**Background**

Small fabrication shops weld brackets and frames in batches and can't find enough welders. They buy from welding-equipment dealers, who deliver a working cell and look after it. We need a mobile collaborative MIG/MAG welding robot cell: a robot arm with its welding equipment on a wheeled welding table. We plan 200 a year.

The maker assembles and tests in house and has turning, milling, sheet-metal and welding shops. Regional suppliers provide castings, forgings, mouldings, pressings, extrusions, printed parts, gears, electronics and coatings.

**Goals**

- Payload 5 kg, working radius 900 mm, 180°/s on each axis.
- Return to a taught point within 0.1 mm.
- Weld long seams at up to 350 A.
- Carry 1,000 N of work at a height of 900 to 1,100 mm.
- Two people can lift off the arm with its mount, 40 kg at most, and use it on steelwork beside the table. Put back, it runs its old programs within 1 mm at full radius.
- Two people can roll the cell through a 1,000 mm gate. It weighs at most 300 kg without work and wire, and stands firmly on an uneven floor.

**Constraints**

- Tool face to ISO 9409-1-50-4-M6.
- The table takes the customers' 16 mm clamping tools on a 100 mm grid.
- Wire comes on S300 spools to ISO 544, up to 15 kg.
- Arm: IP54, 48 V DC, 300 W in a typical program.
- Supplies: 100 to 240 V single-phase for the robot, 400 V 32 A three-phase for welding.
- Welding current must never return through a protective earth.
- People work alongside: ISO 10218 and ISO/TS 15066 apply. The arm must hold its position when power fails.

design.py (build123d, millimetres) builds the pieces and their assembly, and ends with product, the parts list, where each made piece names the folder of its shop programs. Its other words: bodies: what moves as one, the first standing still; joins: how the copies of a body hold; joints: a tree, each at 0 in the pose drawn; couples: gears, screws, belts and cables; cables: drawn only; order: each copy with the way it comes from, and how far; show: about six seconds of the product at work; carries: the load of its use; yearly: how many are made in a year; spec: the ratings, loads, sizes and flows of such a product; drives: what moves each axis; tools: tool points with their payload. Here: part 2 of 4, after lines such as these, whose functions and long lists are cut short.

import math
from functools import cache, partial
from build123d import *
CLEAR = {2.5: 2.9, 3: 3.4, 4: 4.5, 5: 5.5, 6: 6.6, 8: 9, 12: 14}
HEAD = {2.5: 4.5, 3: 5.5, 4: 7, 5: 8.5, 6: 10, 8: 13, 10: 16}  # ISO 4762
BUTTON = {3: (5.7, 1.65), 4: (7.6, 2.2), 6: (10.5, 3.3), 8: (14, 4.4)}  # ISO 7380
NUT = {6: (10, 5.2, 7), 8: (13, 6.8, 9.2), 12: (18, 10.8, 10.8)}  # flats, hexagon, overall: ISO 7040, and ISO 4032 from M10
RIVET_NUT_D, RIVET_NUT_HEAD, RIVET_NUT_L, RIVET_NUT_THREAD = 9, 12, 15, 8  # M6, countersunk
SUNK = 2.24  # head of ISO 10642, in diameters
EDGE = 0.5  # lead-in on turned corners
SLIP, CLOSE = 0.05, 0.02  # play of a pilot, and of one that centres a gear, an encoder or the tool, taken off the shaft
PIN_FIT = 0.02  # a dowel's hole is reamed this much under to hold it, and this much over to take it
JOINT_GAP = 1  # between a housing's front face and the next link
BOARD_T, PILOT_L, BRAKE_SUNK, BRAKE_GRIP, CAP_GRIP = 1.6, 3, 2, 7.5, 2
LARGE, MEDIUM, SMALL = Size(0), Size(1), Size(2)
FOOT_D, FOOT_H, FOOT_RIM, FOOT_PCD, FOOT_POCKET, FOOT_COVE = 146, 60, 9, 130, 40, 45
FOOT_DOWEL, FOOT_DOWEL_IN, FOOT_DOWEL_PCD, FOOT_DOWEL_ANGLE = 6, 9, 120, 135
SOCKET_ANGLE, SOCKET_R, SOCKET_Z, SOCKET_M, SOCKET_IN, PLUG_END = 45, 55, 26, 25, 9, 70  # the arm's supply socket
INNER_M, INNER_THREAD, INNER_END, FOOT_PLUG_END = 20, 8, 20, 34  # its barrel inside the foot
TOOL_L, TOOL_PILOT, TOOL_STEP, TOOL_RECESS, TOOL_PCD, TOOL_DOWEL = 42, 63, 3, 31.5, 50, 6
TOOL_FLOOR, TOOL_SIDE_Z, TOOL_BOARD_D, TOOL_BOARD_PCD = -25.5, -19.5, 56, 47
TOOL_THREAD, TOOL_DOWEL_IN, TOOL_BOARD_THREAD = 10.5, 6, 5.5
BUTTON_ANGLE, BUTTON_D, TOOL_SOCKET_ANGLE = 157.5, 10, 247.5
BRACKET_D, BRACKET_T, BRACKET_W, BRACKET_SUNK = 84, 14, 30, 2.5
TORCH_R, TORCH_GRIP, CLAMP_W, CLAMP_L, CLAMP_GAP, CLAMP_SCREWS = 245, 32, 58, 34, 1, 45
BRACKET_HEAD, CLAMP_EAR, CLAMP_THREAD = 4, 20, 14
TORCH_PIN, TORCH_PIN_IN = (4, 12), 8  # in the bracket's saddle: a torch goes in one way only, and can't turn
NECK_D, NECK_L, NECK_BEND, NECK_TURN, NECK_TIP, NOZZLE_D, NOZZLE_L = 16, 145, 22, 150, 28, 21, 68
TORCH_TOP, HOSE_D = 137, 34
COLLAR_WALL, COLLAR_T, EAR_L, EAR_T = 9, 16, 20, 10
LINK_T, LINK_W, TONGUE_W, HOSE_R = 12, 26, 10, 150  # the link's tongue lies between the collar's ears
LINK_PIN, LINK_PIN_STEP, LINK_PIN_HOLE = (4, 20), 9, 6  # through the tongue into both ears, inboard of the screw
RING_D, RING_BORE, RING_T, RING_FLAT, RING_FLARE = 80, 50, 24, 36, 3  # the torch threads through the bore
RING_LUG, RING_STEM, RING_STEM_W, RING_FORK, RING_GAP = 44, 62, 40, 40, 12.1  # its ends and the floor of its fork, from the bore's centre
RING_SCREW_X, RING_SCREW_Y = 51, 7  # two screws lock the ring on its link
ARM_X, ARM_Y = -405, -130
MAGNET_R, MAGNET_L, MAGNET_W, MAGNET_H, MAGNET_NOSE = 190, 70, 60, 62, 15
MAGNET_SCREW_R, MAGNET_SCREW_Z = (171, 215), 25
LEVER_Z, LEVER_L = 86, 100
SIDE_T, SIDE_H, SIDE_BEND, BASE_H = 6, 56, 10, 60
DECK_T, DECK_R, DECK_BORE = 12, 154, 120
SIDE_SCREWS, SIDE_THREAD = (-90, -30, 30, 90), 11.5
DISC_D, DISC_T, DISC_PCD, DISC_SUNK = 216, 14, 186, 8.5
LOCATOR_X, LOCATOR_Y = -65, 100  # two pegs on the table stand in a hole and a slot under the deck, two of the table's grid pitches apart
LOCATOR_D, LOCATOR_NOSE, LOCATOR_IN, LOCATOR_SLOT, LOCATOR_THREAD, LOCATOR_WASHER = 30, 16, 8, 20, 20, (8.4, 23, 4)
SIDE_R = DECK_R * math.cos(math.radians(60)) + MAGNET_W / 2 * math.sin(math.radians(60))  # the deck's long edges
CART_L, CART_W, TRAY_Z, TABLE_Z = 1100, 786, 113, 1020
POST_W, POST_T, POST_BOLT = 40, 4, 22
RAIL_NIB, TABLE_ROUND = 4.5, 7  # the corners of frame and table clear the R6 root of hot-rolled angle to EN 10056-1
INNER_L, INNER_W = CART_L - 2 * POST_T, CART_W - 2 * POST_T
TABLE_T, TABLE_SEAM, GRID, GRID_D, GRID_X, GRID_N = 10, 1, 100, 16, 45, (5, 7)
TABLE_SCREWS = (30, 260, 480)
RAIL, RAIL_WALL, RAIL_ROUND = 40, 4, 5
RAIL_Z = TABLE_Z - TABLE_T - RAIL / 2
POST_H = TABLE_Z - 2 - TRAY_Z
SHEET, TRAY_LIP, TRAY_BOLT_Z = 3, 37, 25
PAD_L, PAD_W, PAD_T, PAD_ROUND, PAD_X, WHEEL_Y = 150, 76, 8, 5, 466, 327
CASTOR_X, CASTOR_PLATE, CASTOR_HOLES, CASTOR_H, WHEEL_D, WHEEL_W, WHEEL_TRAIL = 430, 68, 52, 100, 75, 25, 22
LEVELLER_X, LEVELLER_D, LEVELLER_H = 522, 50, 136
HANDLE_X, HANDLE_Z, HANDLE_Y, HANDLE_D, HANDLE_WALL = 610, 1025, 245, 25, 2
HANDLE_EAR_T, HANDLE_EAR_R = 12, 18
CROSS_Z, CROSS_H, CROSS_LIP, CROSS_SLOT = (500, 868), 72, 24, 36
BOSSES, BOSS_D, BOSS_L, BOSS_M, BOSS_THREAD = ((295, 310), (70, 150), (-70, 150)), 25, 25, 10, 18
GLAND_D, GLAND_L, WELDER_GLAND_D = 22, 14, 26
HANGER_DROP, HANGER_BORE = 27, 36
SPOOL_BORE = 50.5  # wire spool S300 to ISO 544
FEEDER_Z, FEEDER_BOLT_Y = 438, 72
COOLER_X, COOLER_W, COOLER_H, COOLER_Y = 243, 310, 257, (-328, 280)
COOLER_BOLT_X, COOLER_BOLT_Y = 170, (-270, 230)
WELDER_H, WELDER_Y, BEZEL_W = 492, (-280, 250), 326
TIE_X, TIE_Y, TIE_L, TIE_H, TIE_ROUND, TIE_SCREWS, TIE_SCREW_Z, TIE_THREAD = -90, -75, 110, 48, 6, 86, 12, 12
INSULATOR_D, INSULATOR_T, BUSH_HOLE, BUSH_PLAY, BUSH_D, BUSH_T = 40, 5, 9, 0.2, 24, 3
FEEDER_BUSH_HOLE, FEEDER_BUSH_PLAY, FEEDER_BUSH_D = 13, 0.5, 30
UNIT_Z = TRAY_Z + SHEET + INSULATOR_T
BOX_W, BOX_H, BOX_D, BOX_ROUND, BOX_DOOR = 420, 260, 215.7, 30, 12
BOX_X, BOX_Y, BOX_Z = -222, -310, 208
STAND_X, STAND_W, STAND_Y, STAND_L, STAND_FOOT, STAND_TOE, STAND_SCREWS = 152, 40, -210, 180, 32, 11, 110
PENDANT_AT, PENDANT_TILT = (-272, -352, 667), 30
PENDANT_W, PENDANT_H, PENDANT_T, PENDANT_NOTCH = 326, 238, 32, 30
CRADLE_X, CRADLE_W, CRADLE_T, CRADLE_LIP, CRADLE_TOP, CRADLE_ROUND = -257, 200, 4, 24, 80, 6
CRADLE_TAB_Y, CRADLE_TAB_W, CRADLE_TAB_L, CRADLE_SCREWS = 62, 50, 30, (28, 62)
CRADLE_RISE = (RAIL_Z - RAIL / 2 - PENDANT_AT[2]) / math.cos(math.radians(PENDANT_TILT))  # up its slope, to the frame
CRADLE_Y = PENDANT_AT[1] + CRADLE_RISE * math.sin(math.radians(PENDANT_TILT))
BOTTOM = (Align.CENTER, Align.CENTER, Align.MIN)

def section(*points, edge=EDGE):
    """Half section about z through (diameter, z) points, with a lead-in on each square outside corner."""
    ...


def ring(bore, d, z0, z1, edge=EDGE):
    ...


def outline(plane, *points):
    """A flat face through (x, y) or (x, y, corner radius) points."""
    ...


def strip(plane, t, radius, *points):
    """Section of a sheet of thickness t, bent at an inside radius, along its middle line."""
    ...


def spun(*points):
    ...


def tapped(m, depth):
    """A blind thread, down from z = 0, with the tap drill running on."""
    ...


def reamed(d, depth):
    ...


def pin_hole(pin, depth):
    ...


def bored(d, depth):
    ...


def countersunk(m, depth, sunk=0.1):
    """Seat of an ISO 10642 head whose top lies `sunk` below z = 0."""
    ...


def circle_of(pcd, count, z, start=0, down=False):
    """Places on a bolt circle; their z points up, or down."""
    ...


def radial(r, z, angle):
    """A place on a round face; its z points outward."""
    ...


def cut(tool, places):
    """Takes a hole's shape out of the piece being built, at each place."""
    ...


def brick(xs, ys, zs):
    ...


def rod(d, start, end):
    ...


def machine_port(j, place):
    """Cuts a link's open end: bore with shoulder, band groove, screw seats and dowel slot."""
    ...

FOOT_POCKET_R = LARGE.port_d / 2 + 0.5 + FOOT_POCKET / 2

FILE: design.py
def foot_pockets():
    """Room for the four bolts, and a flat for the socket."""
    with BuildSketch(Plane.XY.offset(FOOT_RIM)) as pockets:
        with PolarLocations(FOOT_POCKET_R, 4):
            Circle(FOOT_POCKET / 2)
        with PolarLocations(SOCKET_R + 15, 1, SOCKET_ANGLE):
            RectangleRounded(30, 48, 7)
    return pockets.sketch


@cache
def make_foot():
    j = LARGE
    shoulder, bore = FOOT_H + j.plug_z, j.port_bore / 2 - 4
    with BuildPart() as foot:
        with BuildSketch(Plane.XZ):
            with BuildLine():
                wall = Polyline((FOOT_D / 2, FOOT_RIM), (FOOT_D / 2, EDGE), (FOOT_D / 2 - EDGE, 0), (bore + EDGE, 0), (bore, EDGE), (bore, FOOT_H - JOINT_GAP - EDGE),
                                (bore + EDGE, FOOT_H - JOINT_GAP), (j.port_d / 2, FOOT_H - JOINT_GAP), (j.port_d / 2, shoulder - 4))
                RadiusArc(wall @ 1, wall @ 0, -FOOT_COVE)
            make_face()
        revolve(axis=Axis.Z)
        extrude(foot_pockets(), shoulder, mode=Mode.SUBTRACT)
        cut(bored(CLEAR[8], FOOT_RIM), circle_of(FOOT_PCD, 4, FOOT_RIM))
        cut(reamed(FOOT_DOWEL + PIN_FIT, FOOT_DOWEL_IN - 1), circle_of(FOOT_DOWEL_PCD, 2, 0, FOOT_DOWEL_ANGLE, down=True))
        cut(bored(SOCKET_M, 16), [radial(SOCKET_R, SOCKET_Z, SOCKET_ANGLE)])
        machine_port(j, Pos(0, 0, FOOT_H))
    return foot.part


@cache
def make_tool_flange():
    j = SMALL
    with BuildPart() as flange:
        revolve(section((0, 6 - TOOL_L), (TOOL_RECESS, 6 - TOOL_L), (TOOL_RECESS, -TOOL_L), (TOOL_PILOT - CLOSE, -TOOL_L), (TOOL_PILOT - CLOSE, TOOL_STEP - TOOL_L),
                        (j.port_d, TOOL_STEP - TOOL_L), (j.port_d, -JOINT_GAP), (j.port_bore - 8, -JOINT_GAP), (j.port_bore - 8, TOOL_FLOOR),
                        (38, TOOL_FLOOR), (38, TOOL_FLOOR - 3), (0, TOOL_FLOOR - 3)), Axis.Z)
        cut(tapped(6, TOOL_THREAD), circle_of(TOOL_PCD, 4, -TOOL_L, 45, down=True))
        cut(reamed(TOOL_DOWEL, TOOL_DOWEL_IN), circle_of(TOOL_PCD, 1, -TOOL_L, down=True))
        cut(tapped(2.5, TOOL_BOARD_THREAD), circle_of(TOOL_BOARD_PCD, 2, TOOL_FLOOR, 90))
        cut(bored(BUTTON_D, 12), [radial(j.port_d / 2, TOOL_SIDE_Z, BUTTON_ANGLE)])
        cut(bored(8, 12), [radial(j.port_d / 2, TOOL_SIDE_Z, TOOL_SOCKET_ANGLE)])
        machine_port(j, Location())
    return flange.part


@cache
def make_tool_board():
    with BuildPart() as board:
        with BuildSketch():
            Circle(TOOL_BOARD_D / 2)
            with PolarLocations(TOOL_BOARD_PCD / 2, 2, 90):
                Circle(1.35, mode=Mode.SUBTRACT)
        extrude(amount=BOARD_T)
    return board.part


@cache
def make_teach_button():
    r = SMALL.port_d / 2
    with BuildPart() as button:
        add(brick((-6, 6), (-8, 8), (-2, 1.5)))
        fillet(button.edges().filter_by(Axis.Z), 2)
        add(rod(2 * r, (-7, 0, -r), (7, 0, -r)), mode=Mode.SUBTRACT)
        add(rod(BUTTON_D - SLIP, (0, 0, -11), (0, 0, 0.5)))
    return button.part


@cache
def make_socket(m, collar, height, thread):
    """A round panel socket, screwed in from outside."""
    with BuildPart() as socket:
        revolve(section((0, -thread), (m, -thread), (m, 0), (collar, 0), (collar, 2.5), (m, 2.5), (m, height), (m - 2, height), (m - 2, 2), (0, 2), edge=0.3), Axis.Z)
    return socket.part


@cache
def make_arm_socket():
    """A feed-through: the robot cable plugs in outside, and the base joint's cores inside."""
    with BuildPart() as socket:
        add(make_socket(SOCKET_M, 31, 20, SOCKET_IN))
        revolve(section((0, -SOCKET_IN), (INNER_M, -SOCKET_IN), (INNER_M, -INNER_END), (0, -INNER_END), edge=0.3), Axis.Z)
    return socket.part


@cache
def make_foot_plug():
    mouth = INNER_THREAD - INNER_END
    with BuildPart() as plug:
        revolve(section((INNER_M, mouth), (INNER_M + 6, mouth), (INNER_M + 6, mouth - 12), (INNER_M, -FOOT_PLUG_END), (0, -FOOT_PLUG_END), (0, -INNER_END),
                        (INNER_M, -INNER_END)), Axis.Z)
    return plug.part


@cache
def make_arm_plug():
    """Its coupling nut screws onto the socket."""
    with BuildPart() as plug:
        revolve(section((SOCKET_M, 10), (32, 10), (32, 28), (28, 28), (28, 56), (20, PLUG_END), (0, PLUG_END), (0, 20), (SOCKET_M, 20)), Axis.Z)
    return plug.part


# ================================================================ torch and hose holders
def clamp_screw_places(x):
    return [Pos(x, side * CLAMP_SCREWS / 2, BRACKET_T / 2) * Rot(0, 90, 0) for side in (-1, 1)]


TORCH_PIN_PLACE = Pos(TORCH_R - TORCH_GRIP / 2, 0, BRACKET_T / 2) * Rot(0, 90, 0)


@cache
def make_torch_bracket():
    face = TORCH_R - CLAMP_GAP / 2
    with BuildPart() as bracket:
        with BuildSketch() as plan:
            Circle(BRACKET_D / 2)
            Rectangle(face, BRACKET_W, align=(Align.MIN, Align.CENTER))
            with Locations((face, 0)):
                Rectangle(CLAMP_L + 14, CLAMP_W, align=(Align.MAX, Align.CENTER))
            fillet([v for v in plan.vertices() if 0 < v.X < face - 1], 6.5)
            with Locations((TORCH_R, 0)):
                Circle(TORCH_GRIP / 2, mode=Mode.SUBTRACT)
        extrude(amount=BRACKET_T)
        cut(bored(TOOL_PILOT, BRACKET_SUNK), [Pos(0, 0, BRACKET_T)])
        cut(bored(CLEAR[6], BRACKET_T), circle_of(TOOL_PCD, 4, BRACKET_T, 45))
        cut(bored(11, BRACKET_HEAD), circle_of(TOOL_PCD, 4, 0, 45, down=True))
        cut(reamed(TOOL_DOWEL + PIN_FIT, TOOL_DOWEL_IN + 0.5), circle_of(TOOL_PCD, 1, BRACKET_T - BRACKET_SUNK))
        cut(tapped(5, CLAMP_THREAD), clamp_screw_places(face))
        cut(reamed(TORCH_PIN[0] - PIN_FIT, TORCH_PIN_IN + 1), [TORCH_PIN_PLACE * Pos(0, 0, 1)])
    return bracket.part


@cache
def make_torch_clamp():
    back = CLAMP_GAP / 2
    with BuildPart() as clamp:
        with BuildSketch() as plan:
            with Locations((back, 0)):
                Rectangle(CLAMP_EAR, CLAMP_W, align=(Align.MIN, Align.CENTER))
                Rectangle(CLAMP_L, 27, align=(Align.MIN, Align.CENTER))
            fillet([v for v in plan.vertices() if v.X > CLAMP_L], 7)
            fillet([v for v in plan.vertices() if abs(v.X - back - CLAMP_EAR) < 0.1 and abs(v.Y) < 20], 3.5)
            Circle(TORCH_GRIP / 2, mode=Mode.SUBTRACT)
        extrude(amount=BRACKET_T)
        cut(bored(CLEAR[5], CLAMP_EAR), clamp_screw_places(back + CLAMP_EAR))
    return clamp.part


@cache
def make_torch_body():
    """Insulating body of the torch, with the neck's union nut below the clamp and an index hole in it."""
    half = BRACKET_T / 2
    with BuildPart() as body:
        revolve(section((NECK_D, -33), (38, -33), (42, -30), (42, -half - 4), (38, -half), (TORCH_GRIP, -half), (TORCH_GRIP, half), (38, half), (38, 16),
                        (48, 42), (46, 80), (38, TORCH_TOP - 6), (40, TORCH_TOP - 5), (40, TORCH_TOP), (HOSE_D + 1, TORCH_TOP), (HOSE_D + 1, 100),
                        (4, 100), (4, -10), (NECK_D, -10)), Axis.Z)
        cut(rod(7, (0, 0, 20), (0, 0, 118)), circle_of(51, 8, 0))
        cut(rod(10, (0, 0, -34), (0, 0, -20)), circle_of(49, 8, 0))
        add([spun((d, z), (50, z), (50, z + 1.5), (d, z + 1.5)) for d, z in ((37, -21), (38.5, 117), (37, 126))], mode=Mode.SUBTRACT)
        cut(bored(TORCH_PIN[0] + PIN_FIT, TORCH_PIN[1] - TORCH_PIN_IN + 1), [radial(TORCH_GRIP / 2, 0, 180)])
    return body.part


NECK_END = Pos(0, 0, -NECK_L) * Rot(0, -NECK_BEND, 0) * Pos(0, 0, -NECK_TIP)


@cache
def make_torch_neck():
    with BuildPart() as neck:
        with BuildLine():
            FilletPolyline((0, 0, -10), (0, 0, -NECK_L), NECK_END.position, radius=90)
        with BuildSketch(Plane.XY.offset(-10)):
            Circle(NECK_D / 2)
            Circle(2, mode=Mode.SUBTRACT)
        sweep()
        revolve(ring(NECK_D - 1, NECK_D + 5, -41, -33), Axis.Z)  # collar under the union nut
        add(spun((4, 0), (NECK_D, 0), (NECK_D, -20), (9, -26), (8, -NOZZLE_L + 8), (5, -NOZZLE_L + 2), (1.4, -NOZZLE_L + 2), (1.4, -26), (4, -24)).moved(NECK_END))
    return neck.part


@cache
def make_torch_nozzle():
    with BuildPart() as nozzle:
        revolve(section((NECK_D, 0), (NOZZLE_D + 1, 0), (NOZZLE_D + 1, -14), (NOZZLE_D + 3, -14), (NOZZLE_D + 3, -19), (NOZZLE_D, -19),
                        (NOZZLE_D, 5 - NOZZLE_L), (NOZZLE_D - 3, -NOZZLE_L), (NECK_D - 1, -NOZZLE_L), (NECK_D, 5 - NOZZLE_L)), Axis.Z)
    return nozzle.part


def collar_screw_x(tube):
    return tube[0] / 2 + COLLAR_WALL + EAR_L - 8


def link_holes(tube):
    """Along the tongue: its pin, and the collar's screw."""
    return collar_screw_x(tube) - LINK_PIN_STEP, collar_screw_x(tube)


def across(x, y):
    """A place whose z points along y."""
    return Pos(x, y, 0) * Rot(-90, 0, 0)


def collar_pins(tube):
    return [Pos(side * link_holes(tube)[0], TONGUE_W / 2, 0) * Rot(90, 0, 0) for side in (-1, 1)]


@cache
def make_collar(tube):
    """Half of a hose holder's octagonal collar: one ear is tapped, the other clear, so that both halves are alike."""
    flat, face = tube[0] / 2 + COLLAR_WALL, TONGUE_W / 2
    corner, back = flat * math.tan(math.radians(22.5)), face + EAR_T
    half = [(flat + EAR_L, face), (flat + EAR_L, back), (corner + flat - back, back, 5.5), (corner, flat)]
    with BuildPart() as collar:
        extrude(outline(Plane.XY, *half, *[(-x, *rest) for x, *rest in half[::-1]]), COLLAR_T / 2, both=True)
        Cylinder(tube[0] / 2, COLLAR_T, mode=Mode.SUBTRACT)
        for side, d in ((1, CLEAR[5]), (-1, 5)):
            cut(bored(d, EAR_T), [across(side * collar_screw_x(tube), back)])
        cut(pin_hole(LINK_PIN[0], LINK_PIN_HOLE), collar_pins(tube))
    return collar.part


def ring_screws(z):
    """About the ring's centre; they come from the arm's root."""
    return [Pos(-RING_SCREW_X, side * RING_SCREW_Y, z) * Rot(180, 0, 0) for side in (-1, 1)]


@cache
def make_hose_link(tube):
    pin, screw = link_holes(tube)
    shoulder, end = tube[0] / 2 + COLLAR_WALL + EAR_L + 6, HOSE_R - RING_FORK - 1
    half = [(pin - 6, TONGUE_W / 2), (shoulder, TONGUE_W / 2, 5.5), (shoulder, LINK_W / 2), (end, LINK_W / 2)]
    with BuildPart() as link:
        extrude(outline(Plane.XY, *half, *[(x, -y, *rest) for x, y, *rest in half[::-1]]), LINK_T / 2, both=True)
        for x, d in ((pin, LINK_PIN[0] - PIN_FIT), (screw, CLEAR[5])):
            cut(bored(d, TONGUE_W), [across(x, TONGUE_W / 2)])
        cut(bored(4, LINK_T), [Pos(HOSE_R, 0) * place for place in ring_screws(-LINK_T / 2)])
    return link.part


def hose_ring_plan():
    half = [(RING_LUG, RING_FLAT / 2), (RING_FLAT / 2, RING_D / 2), (-RING_FLAT / 2, RING_D / 2), (-RING_STEM, RING_STEM_W / 2)]
    return outline(Plane.XY, *[(x, y, 4) for x, y in half], *[(x, -y, 4) for x, y in half[::-1]])


@cache
def make_hose_ring():
    """The hose slides in its bore, which is flared at both ends."""
    with BuildPart() as part:
        extrude(hose_ring_plan(), RING_T / 2, both=True)
        Cylinder(RING_BORE / 2, RING_T, mode=Mode.SUBTRACT)
        chamfer([e for e in part.edges().filter_by(GeomType.CIRCLE) if e.is_closed], RING_FLARE)
        add(brick((-RING_STEM, -RING_FORK), (-RING_D / 2, RING_D / 2), (-RING_GAP / 2, RING_GAP / 2)), mode=Mode.SUBTRACT)
        cut(bored(CLEAR[4], RING_T / 2), ring_screws(-RING_T / 2))
    return part.part


# ================================================================ magnetic base
def side_screw_places(out=0):
    return [Pos(SIDE_R + out, y, BASE_H - DECK_T / 2) * Rot(0, 90, 0) for y in SIDE_SCREWS]


def cheek_screw_places(out=0):
    """On both cheeks of the side plate that faces +x."""
    return [Rot(0, 0, 60 * side) * Pos(r, -side * (MAGNET_W / 2 + out), MAGNET_SCREW_Z) * Rot(90 * side, 0, 0) for side in (-1, 1) for r in MAGNET_SCREW_R]


def deck_outline(plane):
    corners = [(Rot(0, 0, 120 * k) * Pos(DECK_R, side * MAGNET_W / 2)).position for k in range(3) for side in (-1, 1)]
    return outline(plane, *[(c.X, c.Y) for c in corners])


def deck_threads():
    return [Rot(0, 0, 60 + 120 * k) * place for k in range(3) for place in side_screw_places()]


def locator_seats():
    """A hole and a slot in the deck's underside"""
    with BuildSketch(Plane.XY.offset(BASE_H - DECK_T)) as seats:
        with Locations((LOCATOR_X, -LOCATOR_Y)):
            Circle(LOCATOR_NOSE / 2)
        with Locations((LOCATOR_X, LOCATOR_Y)):
            SlotOverall(LOCATOR_SLOT, LOCATOR_NOSE, rotation=90)
    return seats.sketch


@cache
def make_deck():
    with BuildPart() as deck:
        extrude(deck_outline(Plane.XY.offset(BASE_H - DECK_T)), DECK_T, dir=(0, 0, 1))
        cut(bored(DECK_BORE, DECK_T), [Pos(0, 0, BASE_H)])
        cut(bored(8, DECK_T), circle_of(DISC_PCD, 6, BASE_H, 30))
        cut(tapped(4, SIDE_THREAD), deck_threads())
        extrude(locator_seats(), LOCATOR_IN, mode=Mode.SUBTRACT)
    return deck.part


LOCATOR_FOOT = 1 - TABLE_T


@cache
def make_locator():
    """Its spigot is screwed into the table from below. Its shoulder stays under the deck, so that the magnets alone bear."""
    shoulder, nose, spigot = BASE_H - DECK_T - 0.5, LOCATOR_NOSE - SLIP, GRID_D - CLOSE
    with BuildPart() as peg:
        revolve(section((0, LOCATOR_FOOT), (spigot, LOCATOR_FOOT), (spigot, 0), (LOCATOR_D, 0), (LOCATOR_D, shoulder), (nose, shoulder),
                        (nose, shoulder + LOCATOR_IN), (0, shoulder + LOCATOR_IN), edge=1), Axis.Z)
        cut(tapped(8, LOCATOR_THREAD), [Pos(0, 0, LOCATOR_FOOT) * Rot(180, 0, 0)])
    return peg.part


def side_plate_line():
    """Middle line of the side plate that faces +x."""
    out = MAGNET_W / 2 + SIDE_T / 2
    bend_r = DECK_R + SIDE_T / 2 * math.tan(math.radians(15))
    points = [(Rot(0, 0, 60 * side) * Pos(r, -side * out)).position for side, r in
              ((-1, MAGNET_R + MAGNET_L / 2 - 1), (-1, bend_r), (1, bend_r), (1, MAGNET_R + MAGNET_L / 2 - 1))]
    return [(p.X, p.Y) for p in points]


@cache
def make_side_plate():
    with BuildPart() as plate:
        extrude(strip(Plane.XY.offset(BASE_H - SIDE_H), SIDE_T, SIDE_BEND, *side_plate_line()), SIDE_H, dir=(0, 0, 1))
        cut(countersunk(4, SIDE_T), side_screw_places(SIDE_T))
        cut(bored(CLEAR[6], SIDE_T), cheek_screw_places(SIDE_T))
    return plate.part


@cache
def make_adapter_disc():
    """Solid under the foot, which it closes against dust and spatter."""
    with BuildPart() as disc:
        revolve(ring(0, DISC_D, 0, DISC_T, edge=1), Axis.Z)
        cut(bored(CLEAR[8], DISC_T), circle_of(DISC_PCD, 6, DISC_T, 30))
        cut(bored(15, DISC_SUNK), circle_of(DISC_PCD, 6, DISC_T, 30))
        cut(bored(8, DISC_T), circle_of(FOOT_PCD, 4, DISC_T))
        cut(reamed(FOOT_DOWEL - PIN_FIT, FOOT_DOWEL_IN), circle_of(FOOT_DOWEL_PCD, 2, DISC_T, FOOT_DOWEL_ANGLE))
    return disc.part


def magnet_holes():
    return [Pos(r - MAGNET_R, side * MAGNET_W / 2, MAGNET_SCREW_Z) * Rot(-90 * side, 0, 0) for side in (-1, 1) for r in MAGNET_SCREW_R]


@cache
def make_magnet():
    with BuildPart() as magnet:
        add(brick((-MAGNET_L / 2, MAGNET_L / 2 + MAGNET_NOSE), (-MAGNET_W / 2, MAGNET_W / 2), (0, MAGNET_H)))
        chamfer(magnet.edges().filter_by(Axis.Z).group_by(Axis.X)[0], 3)
        chamfer(magnet.edges().filter_by(Axis.Z).group_by(Axis.X)[-1], MAGNET_NOSE)
        add(brick((MAGNET_L / 2 + 1, MAGNET_L), (-MAGNET_W / 2, MAGNET_W / 2), (MAGNET_H - 12, MAGNET_H - 11)), mode=Mode.SUBTRACT)  # seam of the lid
        cut(bored(14.2, 14), [Pos(0, 0, MAGNET_H)])
        cut(bored(6, 12), magnet_holes())
    return magnet.part


@cache
def make_magnet_lever():
    with BuildPart() as lever:
        add(brick((-8, 8), (-LEVER_L, 12), (LEVER_Z, LEVER_Z + 15)))
        fillet(lever.edges().filter_by(Axis.Y), 5)
        add(rod(14, (0, 0, MAGNET_H - 14), (0, 0, LEVER_Z + 2)))
    return lever.part


# ================================================================ cart
def corners(x, y, z=0):
    """Four places about the cart's middle; their x points to the nearer end."""
    return [Pos(sx * x, sy * y, z) * Rot(0, 0, 90 - 90 * sx) for sx in (-1, 1) for sy in (-1, 1)]


def post_bolts(z, out=0):
    """One at each corner, on the cart's long sides; their z points outward."""
    return [Pos(sx * (CART_L / 2 - POST_BOLT), sy * (CART_W / 2 + out), z) * Rot(-90 * sy, 0, 0) for sx in (-1, 1) for sy in (-1, 1)]


def post_holes(hand):
    """Bolt size and places. hand 0: the feeder rails bolt to the leg along y; 1: to the leg along x."""
    legs = (lambda z: Pos(0, POST_BOLT, z) * Rot(0, -90, 0), lambda z: Pos(POST_BOLT, 0, z) * Rot(90, 0, 0))
    return (6, [legs[1 - hand](z) for z in (TRAY_BOLT_Z, RAIL_Z - TRAY_Z)]), (8, [legs[hand](z - TRAY_Z) for z in CROSS_Z])


@cache
def make_post(hand):
    """Angle 40 x 40 x 4 with its heel on the z axis; its root radius isn't drawn"""
    with BuildPart() as post:
        extrude(outline(Plane.XY, (0, 0), (POST_W, 0), (POST_W, POST_T), (POST_T, POST_T), (POST_T, POST_W), (0, POST_W)), POST_H, dir=(0, 0, 1))
        for m, places in post_holes(hand):
            cut(bored(CLEAR[m], POST_T), places)
    return post.part


def rail_section():
    with BuildSketch(Plane.YZ) as sketch:
        RectangleRounded(RAIL, RAIL, RAIL_ROUND)
        RectangleRounded(RAIL - 2 * RAIL_WALL, RAIL - 2 * RAIL_WALL, RAIL_ROUND - RAIL_WALL, mode=Mode.SUBTRACT)
    return sketch.sketch


def rail_holes(length):
    """The long rails take rivet nuts for the posts and the table."""
    places = [Pos(side * (length / 2 + POST_T - POST_BOLT), -RAIL / 2, 0) * Rot(90, 0, 0) for side in (-1, 1)]
    return places + [Pos(side * x, 0, RAIL / 2) for side in (-1, 1) for x in TABLE_SCREWS] if length == INNER_L else []


@cache
def rivet_nut_seat():
    return spun((0, 0), (RIVET_NUT_HEAD, 0), (RIVET_NUT_D, (RIVET_NUT_D - RIVET_NUT_HEAD) / 2), (RIVET_NUT_D, -RAIL_WALL), (0, -RAIL_WALL))


def stiffener_holes():
    return [Pos(CRADLE_Y + y, 0, -RAIL / 2) * Rot(180, 0, 0) for y in CRADLE_SCREWS]


@cache
def make_frame_rail(length):
    """Mitred tube along x; its long side faces -y, and its tips are bevelled for the posts' root radius."""
    with BuildPart() as rail:
        extrude(rail_section(), length / 2, both=True)
        for side in (-1, 1):
            split(bisect_by=Plane((side * (length - RAIL) / 2, 0, 0), z_dir=(side, 1, 0)), keep=Keep.BOTTOM)
            split(bisect_by=Plane((side * (length / 2 - RAIL_NIB), -RAIL / 2, 0), z_dir=(side, -1, 0)), keep=Keep.BOTTOM)
        for place in rail_holes(length):
            cut(rivet_nut_seat(), [place])
    return rail.part


@cache
def make_stiffener():
    with BuildPart() as rail:
        extrude(rail_section(), INNER_W / 2 - RAIL, both=True)
        cut(rivet_nut_seat(), stiffener_holes())
    return rail.part


def table_screw_places():
    return [Pos(x, side * (INNER_W - RAIL) / 2, TABLE_T) for side in (-1, 1) for x in TABLE_SCREWS]


def grid_holes():
    """The 16 mm system of welding tables."""
    return [Pos(GRID_X + GRID * (GRID_N[0] - 1) / 2, 0, TABLE_T) * place for place in GridLocations(GRID, GRID, *GRID_N).locations]


def locator_holes():
    """In the plain half, which lies turned by half a turn."""
    return [Pos(-ARM_X - LOCATOR_X, side * LOCATOR_Y - ARM_Y, TABLE_T) for side in (-1, 1)]


def table_outline():
    half = INNER_W / 2 - 0.5
    return outline(Plane.XY, (TABLE_SEAM / 2, -half), (INNER_L / 2 - 0.5, -half, TABLE_ROUND), (INNER_L / 2 - 0.5, half, TABLE_ROUND), (TABLE_SEAM / 2, half))


@cache
def make_table(perforated):
    """Half of the table top, from the seam along +x."""
    with BuildPart() as table:
        extrude(table_outline(), TABLE_T, dir=(0, 0, 1))
        cut(bored(GRID_D, TABLE_T), grid_holes() if perforated else locator_holes())
        cut(countersunk(6, TABLE_T), table_screw_places())
    return table.part


@cache
def make_handle_ear():
    """Its origin lies on the handle's axis, at the face where the tube butts."""
    x, z = INNER_L / 2 - HANDLE_X, RAIL_Z - HANDLE_Z
    with BuildPart() as ear:
        with BuildSketch():
            with BuildLine():
                tip = CenterArc((0, 0), HANDLE_EAR_R, -60, 185)
                Polyline(tip @ 1, (x + 12, z + 14), (x, z + 14), (x, z - 14), (x + 20, z - 14), tip @ 0)
            make_face()
            Circle(6, mode=Mode.SUBTRACT)  # vents the tube
        extrude(amount=HANDLE_EAR_T)
    return ear.part


@cache
def make_handle_tube():
    with BuildPart() as tube:
        revolve(ring(HANDLE_D - 2 * HANDLE_WALL, HANDLE_D, 0, 2 * HANDLE_Y - HANDLE_EAR_T, edge=0), Axis.Z)
    return tube.part


def cooler_bolt_spots():
    return [(COOLER_X + side * COOLER_BOLT_X, y) for side in (-1, 1) for y in COOLER_BOLT_Y]


def stand_bolt_spots():
    return [(BOX_X + sx * STAND_X, STAND_Y + sy * (STAND_L / 2 + STAND_FOOT - STAND_TOE)) for sx in (-1, 1) for sy in (-1, 1)]


TRAY_RELIEF = 2 * SHEET + 2  # the lips end this far from each corner

def tray_holes():
    """Diameter and places of the holes in the floor; the largest let a driver reach the control box's screws."""
    return ((CLEAR[12], corners(LEVELLER_X, WHEEL_Y, SHEET)), (BUSH_HOLE, [Pos(*spot, SHEET) for spot in cooler_bolt_spots() + stand_bolt_spots()]),
            (16, [Pos(BOX_X + place.position.X, BOX_Y + place.position.Y, SHEET) for place in stand_screw_places()]))


def tray_line(half):
    mid = SHEET / 2
    return (mid - half, TRAY_LIP), (mid - half, mid), (half - mid, mid), (half - mid, TRAY_LIP)


@cache
def make_tray():
    x, y = INNER_L / 2, INNER_W / 2
    with BuildPart() as tray:
        extrude(strip(Plane.YZ, SHEET, SHEET, *tray_line(y)), x - TRAY_RELIEF, both=True)
        extrude(strip(Plane.XZ, SHEET, SHEET, *tray_line(x)), y - TRAY_RELIEF, both=True)
        cut(bored(CLEAR[6], SHEET), post_bolts(TRAY_BOLT_Z, -POST_T))
        for d, places in tray_holes():
            cut(bored(d, SHEET), places)
    return tray.part


def castor_holes(z):
    return [Pos(sx * CASTOR_HOLES / 2, sy * CASTOR_HOLES / 2, z) for sx in (-1, 1) for sy in (-1, 1)]


def pad_holes():
    return (6, [Pos(CASTOR_X - PAD_X, 0) * place for place in castor_holes(PAD_T)]), (12, [Pos(LEVELLER_X - PAD_X, 0, PAD_T)])


@cache
def make_castor_pad():
    with BuildPart() as pad:
        with BuildSketch():
            RectangleRounded(PAD_L, PAD_W, PAD_ROUND)
        extrude(amount=PAD_T)
        for m, places in pad_holes():
            cut(bored(m, PAD_T), places)
    return pad.part


AXLE_Z = WHEEL_D / 2 - CASTOR_H


@cache
def make_castor_plate():
    with BuildPart() as plate:
        with BuildSketch():
            RectangleRounded(CASTOR_PLATE, CASTOR_PLATE, 6)
        extrude(amount=-3)
        add(spun((0, -3), (50, -3), (50, -9), (16, -9), (16, -13.2), (22, -13.2), (22, -16), (0, -16)))
        cut(bored(CLEAR[6], 3), castor_holes(0))
    return plate.part


@cache
def make_castor_fork():
    half = WHEEL_W / 2 + 1
    with BuildPart() as fork:
        extrude(outline(Plane.XZ, (-22, -9.1), (26, -9.1), (WHEEL_TRAIL + 12, AXLE_Z - 11, 9), (WHEEL_TRAIL - 9, AXLE_Z - 11, 9), (-22, -22)), half + 3, both=True)
        add(brick((-40, 60), (-half, half), (-CASTOR_H, -13.1)), mode=Mode.SUBTRACT)
        add(spun((0, -9.1), (54, -9.1), (54, -21), (49, -21), (49, -13.1), (0, -13.1)))  # skirt of the swivel
        cut(bored(16.2, 5), [Pos(0, 0, -9)])
        add(rod(10, (WHEEL_TRAIL, -half - 7, AXLE_Z), (WHEEL_TRAIL, half + 7, AXLE_Z)))
        for y in (-half - 3, half + 6):  # the axle's nuts
            with BuildSketch(Plane.XZ.offset(-y)):
                with Locations((WHEEL_TRAIL, AXLE_Z)):
                    RegularPolygon(7, 6, major_radius=False)
            extrude(amount=3)
    return fork.part


@cache
def make_castor_wheel():
    half = WHEEL_W / 2
    with BuildPart() as wheel:
        revolve(section((10.1, -half - 0.8), (20, -half - 0.8), (24, 4 - half), (50, 4 - half), (54, -half), (WHEEL_D, -half), (WHEEL_D, half), (54, half),
                        (50, half - 4), (24, half - 4), (20, half + 0.8), (10.1, half + 0.8), edge=0), Axis.Z)
        fillet([e for e in wheel.edges().filter_by(GeomType.CIRCLE) if abs(e.radius - WHEEL_D / 2) < 0.01], 5)
    return wheel.part


@cache
def make_leveller():
    with BuildPart() as foot:
        revolve(section((0, 0), (LEVELLER_D, 0), (LEVELLER_D, 8), (LEVELLER_D - 10, 14), (18, 18), (12, 22), (12, LEVELLER_H), (0, LEVELLER_H), edge=1), Axis.Z)
        with BuildSketch(Plane.XY.offset(56)):
            RegularPolygon(8.5, 6, major_radius=False)
        extrude(amount=14)
    return foot.part


CROSS_END = POST_W + 3  # the lips end clear of the posts
CROSS_TONGUE = CROSS_H - 4 * SHEET - 4


def feeder_rail_line():
    z, mid = (CROSS_H - SHEET) / 2, SHEET / 2
    return (CROSS_LIP - SHEET, z), (-mid, z), (-mid, -z), (CROSS_LIP - SHEET, -z)


def feeder_rail_holes(plane):
    with BuildSketch(plane) as holes:
        with GridLocations(CART_W - 2 * POST_BOLT, 1, 2, 1):
            SlotOverall(CROSS_SLOT, CLEAR[8], rotation=90)
        with GridLocations(2 * FEEDER_BOLT_Y, 1, 2, 1):
            Circle(FEEDER_BUSH_HOLE / 2)
    return holes.sketch


@cache
def make_feeder_rail():
    """Channel along y, its web against the posts at x = 0."""
    with BuildPart() as rail:
        extrude(strip(Plane.XZ, SHEET, SHEET, *feeder_rail_line()), CART_W / 2 - CROSS_END, both=True)
        add(brick((-SHEET, 0), (-CART_W / 2, CART_W / 2), (-CROSS_TONGUE / 2, CROSS_TONGUE / 2)))
        extrude(feeder_rail_holes(Plane.YZ), -SHEET, mode=Mode.SUBTRACT)
    return rail.part


STAND_H = BOX_Z - UNIT_Z


def stand_line():
    leg, toe, mid = (STAND_L - SHEET) / 2, STAND_L / 2 + STAND_FOOT, SHEET / 2
    return (-toe, mid), (-leg, mid), (-leg, STAND_H - mid), (leg, STAND_H - mid), (leg, mid), (toe, mid)


@cache
def make_box_stand():
    with BuildPart() as stand:
        extrude(strip(Plane.YZ, SHEET, SHEET, *stand_line()), STAND_W / 2, both=True)
        cut(bored(CLEAR[6], SHEET), [Pos(0, side * STAND_SCREWS / 2, STAND_H) for side in (-1, 1)])
        cut(bored(CLEAR[6], SHEET), [Pos(0, y - STAND_Y, SHEET) for _, y in stand_bolt_spots()[:2]])
    return stand.part


def tie_holes():
    return [Pos(sx * TIE_SCREWS / 2, sy * TIE_SCREW_Z, SHEET) for sx in (-1, 1) for sy in (-1, 1)]


@cache
def make_welder_tie():
    with BuildPart() as tie:
        with BuildSketch():
            RectangleRounded(TIE_L, TIE_H, TIE_ROUND)
        extrude(amount=SHEET)
        cut(bored(CLEAR[6], SHEET), tie_holes())
    return tie.part


CRADLE_TABS = (PENDANT_AT[0] - CRADLE_X - PENDANT_W / 2 + PENDANT_NOTCH - 3, PENDANT_AT[0] - CRADLE_X + PENDANT_W / 2 + 3)


def cradle_line():
    """Middle line of the cradle, in the pendant's frame: up its back, and out of it."""
    mid, tilt = CRADLE_T / 2, math.radians(PENDANT_TILT)
    knee = CRADLE_RISE - mid * (1 - math.sin(tilt)) / math.cos(tilt)
    return ((CRADLE_LIP, PENDANT_T + 2 + mid), (-mid, PENDANT_T + 2 + mid), (-mid, -mid), (knee, -mid),
            (knee + CRADLE_TOP * math.sin(tilt), -mid - CRADLE_TOP * math.cos(tilt)))


def cradle_screw_places():
    return [Pos(0, CRADLE_RISE, 0) * Rot(PENDANT_TILT - 90, 0, 0) * Pos(0, y, -CRADLE_T) * Rot(180, 0, 0) for y in CRADLE_SCREWS]


def cradle_tab_line():
    mid, (left, right) = CRADLE_T / 2, CRADLE_TABS
    return (left - mid, CRADLE_TAB_L), (left - mid, -mid), (right + mid, -mid), (right + mid, CRADLE_TAB_L)


@cache
def make_cradle():
    with BuildPart() as cradle:
        extrude(strip(Plane.YZ, CRADLE_T, CRADLE_T, *cradle_line()), CRADLE_W / 2, both=True)
        extrude(strip(Plane.XZ.offset(-CRADLE_TAB_Y), CRADLE_T, CRADLE_T, *cradle_tab_line()), CRADLE_TAB_W / 2, both=True)
        lip = [e for e in cradle.edges().filter_by(Axis.Z) if abs(e.center().Y - CRADLE_LIP) < 0.01]
        tabs = [e for e in cradle.edges().filter_by(Axis.X) if abs(e.center().Z - CRADLE_TAB_L) < 0.01]
        fillet(lip + tabs, CRADLE_ROUND)
        cut(bored(CLEAR[6], CRADLE_T), cradle_screw_places())
    return cradle.part


# ================================================================ bought units, by their outsides
@cache
def screw_head(m):
    """A button head that stands on z = 0."""
    with BuildPart() as head:
        add(make_screw("ISO7380", m, m))
        split(bisect_by=Plane.XY, keep=Keep.TOP)
    return head.part


def heads(m, places):
    """Adds the heads of a unit's own screws to the piece being built."""
    add([screw_head(m).moved(place) for place in places])


def on_sides(half, spots):
    """Places at (y, z) on both side walls; their z points outward."""
    return [Pos(side * half, y, z) * Rot(0, 90 * side, 0) for side in (-1, 1) for y, z in spots]


def on_front(y, spots):
    """Places at (x, z) on a face that looks forward."""
    return [Pos(x, y, z) * Rot(90, 0, 0) for x, z in spots]


def pendant_outline(inset, z):
    x, top, step = PENDANT_W / 2 - inset, PENDANT_H - inset, PENDANT_NOTCH
    return outline(Plane.XY.offset(z), (step - x, inset, 12), (x, inset, 12), (x, top, 12), (-x, top, 12), (-x, 122 + inset, 12), (step - x, 104 + inset, 12))


PENDANT_STOP, PENDANT_KEY = (-133, 158), (-135, 206)


@cache
def make_pendant_shell():
    with BuildPart() as shell:
        extrude(pendant_outline(0, 0), PENDANT_T - 2, dir=(0, 0, 1))
        fillet(shell.edges().group_by(Axis.Z)[0], 6)
    return shell.part


@cache
def make_pendant_face():
    with BuildPart() as face:
        extrude(pendant_outline(3, PENDANT_T - 2), 2, dir=(0, 0, 1))
        add(brick((-106, 144), (22, 216), (PENDANT_T - 0.8, PENDANT_T)), mode=Mode.SUBTRACT)
    return face.part


@cache
def make_knob(d, height, stem):
    """A button, knob or socket on a panel."""
    with BuildPart() as knob:
        revolve(section((0, 0), (stem, 0), (stem, 0.4 * height), (d, 0.45 * height), (d, 0.8 * height), (0.8 * d, height), (0, height), edge=0), Axis.Z)
    return knob.part


def stand_screw_places():
    return [Pos(sx * STAND_X, STAND_Y - BOX_Y + sy * STAND_SCREWS / 2, 0) * Rot(180, 0, 0) for sx in (-1, 1) for sy in (-1, 1)]


@cache
def make_control_case():
    """Its origin is the middle of the door's lower front edge."""
    side = -BOX_W / 2
    with BuildPart() as case:
        with BuildSketch(Plane.XZ.offset(-BOX_DOOR)):
            RectangleRounded(BOX_W, BOX_H, BOX_ROUND, align=(Align.CENTER, Align.MIN))
        extrude(amount=BOX_DOOR - BOX_D)
        add([brick((side, side + 3), (60, 160), (z, z + 5)) for z in range(130, 220, 10)], mode=Mode.SUBTRACT)
        add(brick((side, side + 4), (70, 150), (88, 116)), mode=Mode.SUBTRACT)
        cut(bored(6, 12), stand_screw_places())
    return case.part


@cache
def make_control_door():
    with BuildPart() as door:
        with BuildSketch(Plane.XZ):
            RectangleRounded(BOX_W, BOX_H, BOX_ROUND, align=(Align.CENTER, Align.MIN))
        extrude(amount=-BOX_DOOR)
        fillet(door.edges().group_by(Axis.Y)[0], 3)
        with BuildSketch(Plane.XZ):
            with Locations((-48, 116)):
                RectangleRounded(208, 102, 4)
                RectangleRounded(203, 97, 2, mode=Mode.SUBTRACT)
            with Locations((-110, 114)):
                Circle(23)
            with Locations((166, 124)):
                SlotOverall(84, 30, rotation=90)
            with Locations((0, 188)):
                Rectangle(BOX_W - 8, 3)
        extrude(amount=-2.5, mode=Mode.SUBTRACT)
        with BuildSketch(Plane.XZ.offset(-2.5)):
            with Locations((166, 124)):
                SlotOverall(70, 17, rotation=90)
        extrude(amount=6)
        add(brick((157, 175), (-4, -2.5), (111, 112)), mode=Mode.SUBTRACT)
        cut(spun((10, 0), (12, 0), (12, -1), (10, -1)), on_front(-3.5, [(166, 100)]))  # the latch's button
    return door.part


@cache
def make_control_handle():
    """A bail on two hinge lugs; it is drawn fixed upright"""
    with BuildPart() as handle:
        extrude(outline(Plane.XZ, (-60, 10, 3), (-46, 10), (-46, 43, 4), (46, 43, 4), (46, 10), (60, 10, 3), (60, 58, 5), (-60, 58, 5)), 6, both=True)
        add(brick((-46, 46), (-24, 24), (0, 2)))
        for x in (-46, 41):
            extrude(outline(Plane.YZ.offset(x), (-20, 2), (20, 2), (7, 25, 5), (-7, 25, 5)), 5, dir=(1, 0, 0))
        heads(4, [Pos(x, y, 2) for x in (-28, 28) for y in (-16, 16)])
    return handle.part


CONTROL_SOCKET, CONTROL_HOOD, CONTROL_GLAND = 10, 26, 52  # depth of the socket and of the plug's hood; the end of its gland, which points backward


@cache
def make_control_socket():
    """Its two latches hold the robot cable's plug."""
    with BuildPart() as socket:
        add(brick((-CONTROL_SOCKET, 0), (-42, 42), (-22, 22)))
        fillet(socket.edges().filter_by(Axis.X), 4)
        add([brick((-CONTROL_SOCKET - 12, -CONTROL_SOCKET), (-20, 20), (z, z + 3)) for z in (-20, 17)])
    return socket.part


@cache
def make_control_plug():
    middle = -CONTROL_SOCKET - CONTROL_HOOD / 2
    with BuildPart() as plug:
        add(brick((-CONTROL_SOCKET - CONTROL_HOOD, -CONTROL_SOCKET), (-34, 34), (-17, 17)))
        fillet(plug.edges().filter_by(Axis.X), 4)
        add(rod(GLAND_D, (middle, 34, 0), (middle, CONTROL_GLAND, 0)))
    return plug.part


def louvres(x, y0, y1, heights, tall):
    """Hoods on a side wall at x."""
    out = x + math.copysign(5, x)
    return [Solid.extrude(Face(Wire.make_polygon([(x, y0, z), (out, y0, z), (x, y0, z + tall)])), (0, y1 - y0, 0)) for z in heights]


def tie_places(z):
    return [Plane((COOLER_W / 2, TIE_Y, z), x_dir=(0, 1, 0), z_dir=(1, 0, 0)).location, Plane((TIE_X, COOLER_Y[1], z), x_dir=(-1, 0, 0), z_dir=(0, 1, 0)).location]


def tie_threads(z):
    return [place * Pos(side * TIE_SCREWS / 2, 0) for place in tie_places(z) for side in (-1, 1)]


def tie_seat():
    """Here the power source's steel base comes through its plastic back"""
    return brick((TIE_X - TIE_L / 2, TIE_X + TIE_L / 2), (WELDER_Y[1], COOLER_Y[1]), (0, TIE_H / 2 + 2))


def welder_feet():
    return [Pos(side * 120, y, 0) for side in (-1, 1) for y in (-230, 200)]


@cache
def make_cooler():
    half, (front, back) = COOLER_W / 2, COOLER_Y
    with BuildPart() as cooler:
        add(brick((-half, half), COOLER_Y, (0, COOLER_H)))
        fillet(cooler.edges().filter_by(Axis.Z), 4)
        add(brick((-half - 30, half + 30), (front + 20, back - 20), (0, SHEET)))
        add([brick((-half - 50, half + 50), (y, y + 24), (0, 8)) for y in (front + 4, back - 28)])  # foot bars
        cut(bored(CLEAR[6], SHEET), [Pos(x - COOLER_X, y, SHEET) for x, y in cooler_bolt_spots()])
        cut(bored(6, TIE_THREAD), tie_threads(COOLER_H - TIE_SCREW_Z))
        add([hood for x in (-half, half) for y in (-272, -192) for hood in louvres(x, y, y + 60, range(55, 225, 22), 13)])
        add(rod(50, (-52, front, 165), (-52, front - 42, 167)))  # filler neck, with its nut and its cap
        with BuildSketch(Plane.XZ.offset(-front)):
            with Locations((-52, 165)):
                RegularPolygon(31, 8, rotation=22.5)
        extrude(amount=12)
        add(spun((0, 0), (40, 0), (52, 12), (52, 44), (48, 44), (48, 47), (54, 47), (54, 76), (50, 78), (0, 78)).moved(Pos(-52, front - 42, 147) * Rot(18, 0, 0)))
        with BuildSketch(Plane.XZ.offset(-front)):
            with Locations((4, 125)):
                SlotOverall(112, 12, rotation=90)  # level window
            with Locations((88, 215), (125, 215)):
                Circle(6)
        extrude(amount=-4, mode=Mode.SUBTRACT)
        heads(4, on_front(front, [(x, z) for x in (-135, 135) for z in (23, 233)]) + on_sides(half, [(front + 21, z) for z in (47, 143, 239)]))
        cut(bored(30.4, 8), [Pos(0, 0, COOLER_H) * foot for foot in welder_feet()])
    return cooler.part


@cache
def make_welder_case():
    half = COOLER_W / 2
    with BuildPart() as case:
        add(brick((-half, half), WELDER_Y, (0, WELDER_H - 36)))
        add([hood for x in (-half, half) for hood in louvres(x, -272, -166, range(44, 352, 14), 11)])
        heads(4, on_sides(half, [(0, 21), (0, 373), (0, 446), (-160, 446), (236, 62), (236, 217), (236, 446)]))
        add([bored(30, 7).moved(foot) for foot in welder_feet()])
        add(tie_seat())
        cut(bored(6, TIE_THREAD), tie_threads(TIE_SCREW_Z))
    return case.part


PANEL = Pos(0, -338, 336) * Rot(75, 0, 0)  # lower edge of the power source's control panel
PANEL_W, PANEL_H = 272, 150
PANEL_KNOBS = [(x, 20) for x in (-95, -59, -10, 19, 68, 98)] + [(98, 62), (98, 104), (-95, 104), (-59, 104)]


def carrying_handle(y):
    with BuildPart() as handle:
        extrude(outline(Plane.XZ.offset(-y), (-156, WELDER_H), (156, WELDER_H), (130, WELDER_H + 66, 10), (0, WELDER_H + 75, 400), (-130, WELDER_H + 66, 10)), 13, both=True)
        extrude(outline(Plane.XZ.offset(-y), (-112, WELDER_H + 10), (112, WELDER_H + 10), (104, WELDER_H + 44, 8), (-104, WELDER_H + 44, 8)), 13, both=True, mode=Mode.SUBTRACT)
    return handle.part


@cache
def make_welder_bezel():
    """Front, lid and back of the power source, with its two handles."""
    half, (front, back) = BEZEL_W / 2, WELDER_Y
    with BuildPart() as bezel:
        extrude(outline(Plane.YZ, (front, 2), (-345, 2, 8), (-345, 296), (-374, 312, 8), (-366, 390, 200), (-322, WELDER_H + 8, 25), (front, WELDER_H + 8)), half, both=True)
        add(brick((-COOLER_W / 2, COOLER_W / 2), WELDER_Y, (WELDER_H - 36, WELDER_H)))
        add(brick((-half, half), (back, COOLER_Y[1]), (2, WELDER_H)))
        add(tie_seat(), mode=Mode.SUBTRACT)
        for x in (-COOLER_W / 2 - 3, COOLER_W / 2):  # cheeks round the side panels' front corners
            extrude(outline(Plane.YZ.offset(x), (front, 350), (front + 14, WELDER_H - 48, 55), (front + 105, WELDER_H - 36), (front + 105, WELDER_H),
                            (front, WELDER_H)), 3, dir=(1, 0, 0))
        cut(spun((0, 0), (28, 0), (22, -2), (0, -2)), [Pos(x, front + 26, WELDER_H) for x in (-46, 46)])
        add([carrying_handle(y) for y in (front - 8, back + 15)])
        add(brick((-PANEL_W / 2 - 2, PANEL_W / 2 + 2), (-2, PANEL_H + 2), (0, 70)).moved(PANEL), mode=Mode.SUBTRACT)
        with BuildSketch(Plane.XZ.offset(345)):
            with Locations((0, 127)):
                with GridLocations(48, 14.4, 6, 14):
                    Rectangle(44, 9.5)
        extrude(amount=-30, mode=Mode.SUBTRACT)
        add(brick((-138, 138), (-346, -342), (234, 292)), mode=Mode.SUBTRACT)
        seats = on_front(-345, [(x, z) for x in (-150, 150) for z in (31, 223, 287)])
        cut(bored(12, 5), seats)
        heads(4, [place * Pos(0, 0, -5) for place in seats])
        add([brick((x - 3, x + 3), (-335, -295), (z, z + 7)) for x in (-half, half) for z in range(30, 226, 14)], mode=Mode.SUBTRACT)
    return bezel.part


@cache
def make_welder_panel():
    with BuildPart() as panel:
        add(brick((-PANEL_W / 2, PANEL_W / 2), (0, PANEL_H), (0, 2)))
        lamps = [(x, y) for x in (-97, -66, -7, 9, 76) for y in range(42, 74, 8)] + [(x, 100) for x in (*range(-34, 10, 10), *range(32, 76, 10))]
        cut(bored(3.5, 2), [Pos(x, y, 2) for x, y in lamps + [(-97, 123)]])
        heads(3, [Pos(x, y, 2) for x, y in ((-128, 6), (29, 6), (114, 6), (128, 6), (-128, 143), (-49, 143), (114, 143), (128, 143))])
    return panel.part


@cache
def make_welder_display():
    with BuildPart() as display:
        Box(62, 25, 1.5, align=BOTTOM)
    return display.part


FEEDER_H, FEEDER_HALF, FEEDER_ARM_Y, FEEDER_WALL_Y, ROLL_Y = 454, 100, 63, -14, -52
SPINDLE_AT, WIRE_X = (-242, 49), -117
FEED_ROLLS = [(x, z) for x in (-96, -140) for z in (314, 385)]
PRESSURE_Z, DRIVE_BOSSES, FEEDER_HOOD = (278, 424), [(-70, 297), (-70, 405)], ((-335, 275), (-232, 486), (-196, 486))
FEEDER_RIVETS = on_front(FEEDER_ARM_Y, [(-267, 134), (-232, 134), (-143, 49), (-79, 49), (-84, 12), (-43, 12)])
FEEDER_RIVETS += on_front(ROLL_Y - 22, [(WIRE_X, z) for z in PRESSURE_Z]) + on_front(ROLL_Y - 18, FEED_ROLLS[:2])
FEEDER_RIVETS += on_front(ROLL_Y - 14, [(-153, 342), (-153, 357), (WIRE_X, 349.5), *DRIVE_BOSSES])
FEEDER_PINS = on_front(ROLL_Y - 22, [(x, z + dz) for x in (-160, -146) for z in PRESSURE_Z for dz in (-6, 6)]) + on_front(ROLL_Y - 18, FEED_ROLLS[2:])


def feeder_bolt_places():
    return [Pos(0, side * FEEDER_BOLT_Y, z - FEEDER_Z) * Rot(0, 90, 0) for side in (-1, 1) for z in CROSS_Z]


@cache
def make_feeder_frame():
    """The feeder hangs on its base: x = 0 is the face against the insulating pads on the rails."""
    with BuildPart() as frame:
        add(brick((-34, 0), (-FEEDER_HALF, FEEDER_HALF), (0, FEEDER_H)))
        add(brick((-34, -14), (6 - FEEDER_HALF, FEEDER_HALF - 6), (0, FEEDER_H - 24)), mode=Mode.SUBTRACT)
        add(brick((-14, 0), (-45, 50), (100, 235)), mode=Mode.SUBTRACT)
        arm = Plane.XZ.offset(-FEEDER_ARM_Y)
        extrude(outline(arm, (-14, 0), (-285, 0, 36), (-285, 289), (-14, 289), (-14, 240), (-184, 240, 10), (-184, 97, 10), (-14, 97)), 8, dir=(0, 1, 0))
        extrude(outline(Plane.XZ.offset(-24), (-14, 289), (-312, 289), (-222, 478, 25), (-14, 478)), 72, dir=(0, 1, 0))  # case of the motor control
        add(brick((-124, -14), (FEEDER_WALL_Y, FEEDER_WALL_Y + 6), (245, 450)))
        extrude(strip(Plane.XZ.offset(-10), 4, 26, *FEEDER_HOOD), 88, both=True)
        (x0, z0), (x1, z1), _ = FEEDER_HOOD
        with BuildSketch(Plane((x0, 10, z0), x_dir=(0, -1, 0), z_dir=(z0 - z1, 0, x1 - x0))):  # the hood's raised panel
            with Locations((0, 105)):
                RectangleRounded(172, 152, 12)
        extrude(amount=10, taper=30)
        add([brick((-285, -184), (FEEDER_ARM_Y, FEEDER_ARM_Y + 1.5), (z, z + 2)) for z in (101, 169)], mode=Mode.SUBTRACT)  # seams of the spool's arm
        add([brick((x - 7, x + 7), (70, 78), (472, 478)) for x in (-159, -119)], mode=Mode.SUBTRACT)
        add(spun((0, 0), (18, 0), (18, 6), (10, 6), (10, 14), (14, 14), (14, 22), (0, 22)).moved(Pos(-66, 80, 478)))  # gas nipple
        add(brick((-216, -200), (-78, 96), (470, 485)))  # its hinge
        add(rod(32, (-276, FEEDER_ARM_Y + 8, 165), (-276, FEEDER_ARM_Y + 20, 165)))  # knob that locks the spool's arm
        with BuildLine():
            FilletPolyline((-22, -87, 440), (-22, -87, 474), (-226, -87, 474), (-358, -87, 200), (-358, 87, 200), (-322, 87, 275), radius=20)
        with BuildSketch(Plane((-22, -87, 440))):
            Circle(9.5)
        sweep()
        cut(bored(8, 14), feeder_bolt_places())
    return frame.part


@cache
def make_feeder_drive():
    """Four-roll wire drive, with its gear motor, two pressure screws and the torch's socket."""
    with BuildPart() as drive:
        add(brick((-164, -48), (ROLL_Y, FEEDER_WALL_Y), (268, 436)))
        fillet(drive.edges().filter_by(Axis.Y), 8)
        add(feeder_motor().moved(Pos(-204, -8, 216) * Rot(0, 24, 0)))
        for z in PRESSURE_Z:
            add(brick((-168, -52), (ROLL_Y - 22, ROLL_Y), (z - 10, z + 10)))
            add(rod(18, (-168, ROLL_Y - 8, z), (-213, ROLL_Y - 8, z)))
            cut(bored(4, 32), [Pos(-213, ROLL_Y - 8, z) * Rot(0, -90, 0) * place for place in circle_of(19, 8, 0)])
        add(brick((-160, -122), (ROLL_Y - 14, ROLL_Y), (334, 365)))  # bridge of the pressure rolls, with its window
        extrude(outline(Plane.XZ.offset(14 - ROLL_Y), (-145, 349.5), (-126, 339), (-126, 360)), 12, dir=(0, 1, 0), mode=Mode.SUBTRACT)
        add([rod(14, (x, ROLL_Y, z), (x, ROLL_Y - 14, z)) for x, z in DRIVE_BOSSES])
        cut(bored(20, 10), on_front(ROLL_Y, [(-53, 313), (-53, 389)]))
        add([rod(10, (x, ROLL_Y, z), (x, ROLL_Y - 18, z)) for x, z in FEED_ROLLS])
        add([rod(d, (x, ROLL_Y, 349.5), (x, ROLL_Y - out, 349.5)) for d, x, out in ((32, -96, 9), (8, WIRE_X, 14))])
        add(brick((-166, -160), (ROLL_Y - 20, ROLL_Y), (288, 414)))
        add(rod(36, (WIRE_X, ROLL_Y - 3, 434), (WIRE_X, ROLL_Y - 3, 458)))
    return drive.part


@cache
def feeder_motor():
    with BuildPart() as motor:
        revolve(section((0, 0), (30, 0), (30, 8), (50, 10), (56, 14), (56, 34), (52, 34), (52, 128), (0, 128), edge=1.5), Axis.Z)
        cut(rod(6, (0, 0, 8), (0, 0, 30)), circle_of(58, 10, 0))
    return motor.part


@cache
def make_wire_guide():
    with BuildPart() as guide:
        revolve(section((2, 0), (20, 0), (20, 14), (6, 17), (5, 54), (2, 54)), Axis.Z)
    return guide.part


@cache
def make_feeder_spindle():
    with BuildPart() as spindle:
        revolve(section((0, 0), (88, 0), (88, 6), (SPOOL_BORE - 0.5, 10), (SPOOL_BORE - 0.5, 30), (44, 34), (42, 140), (48, 140), (48, 158), (32, 160), (32, 170), (20, 170), (20, 164), (0, 164), edge=1), Axis.Z)
        add(brick((0, 34), (-9, 9), (144, 154)))
    return spindle.part


# ================================================================ standard parts
@cache
def make_screw(kind, m, length):
    """ISO 4762 cap, ISO 7380 button, ISO 10642 countersunk or ISO 4026 set screw."""
    tip = [(m, 0.12 * m - length), (0.76 * m, -length), (0, -length)]
    if kind == "ISO4762":
        top, head = m, [(0.9 * HEAD[m], m), (HEAD[m], 0.9 * m), (HEAD[m], 0), (m, 0)]
    elif kind == "ISO7380":
        d, top = BUTTON[m]
        head = [(0.45 * d, top), (0.88 * d, 0.42 * top), (d, 0.15 * top), (d, 0), (m, 0)]
    elif kind == "ISO10642":
        top, head = 0, [(SUNK * m, 0), (m, (1 - SUNK) * m / 2)]
    else:
        top, head = 0, [(m, 0)]
    with BuildPart() as screw:
        revolve(section((0, top), *head, *tip, edge=0), Axis.Z)
        with BuildSketch(Plane.XY.offset(top)):
            RegularPolygon({"ISO4762": 0.4, "ISO4026": 0.25}.get(kind, 0.32) * m, 6, major_radius=False)
        extrude(amount=-0.45 * m, mode=Mode.SUBTRACT)
    return screw.part


@cache
def make_nut(m):
    flats, height, overall = NUT[m]
    with BuildPart() as nut:
        with BuildSketch():
            RegularPolygon(flats / 2, 6, major_radius=False)
            Circle(m / 2, mode=Mode.SUBTRACT)
        extrude(amount=height)
        if overall > height:
            revolve(ring(m, 0.92 * flats, height, overall, edge=0), Axis.Z)  # holds the nylon insert
    return nut.part


@cache
def make_rivet_nut():
    """The bulge that forms behind the wall when it is set isn't drawn"""
    neck, plain = (RIVET_NUT_D - RIVET_NUT_HEAD) / 2, RIVET_NUT_THREAD - RIVET_NUT_L
    with BuildPart() as nut:
        revolve(section((CLEAR[6], 0), (RIVET_NUT_HEAD, 0), (RIVET_NUT_D, neck), (RIVET_NUT_D, -RIVET_NUT_L), (6, -RIVET_NUT_L), (6, plain),
                        (CLEAR[6], plain), edge=0), Axis.Z)
    return nut.part


@cache
def make_hanger():
    """A pot magnet with an eye for the hose package, which runs along x."""
    with BuildPart() as hanger:
        add(bored(25, 8))
        add(rod(HANGER_BORE + 6, (-6, 0, -HANGER_DROP), (6, 0, -HANGER_DROP)))
        add(rod(HANGER_BORE, (-6, 0, -HANGER_DROP), (6, 0, -HANGER_DROP)), mode=Mode.SUBTRACT)
    return hanger.part


@cache
def make_table_boss():
    """The lug bears on its bare end, well away from the weld."""
    with BuildPart() as boss:
        revolve(ring(0, BOSS_D, 0, BOSS_L), Axis.Z)
        cut(tapped(BOSS_M, BOSS_THREAD), [Pos(0, 0, BOSS_L)])
    return boss.part


@cache
def make_insulating_bush(m, neck, flange):
    """Its flange lies under the tray, or inside a feeder rail; its neck passes the sheet and enters the pad."""
    reach = SHEET + INSULATOR_T - 1
    with BuildPart() as bush:
        revolve(section((CLEAR[m], -BUSH_T), (flange, -BUSH_T), (flange, 0), (neck, 0), (neck, reach), (CLEAR[m], reach), edge=0.3), Axis.Z)
    return bush.part
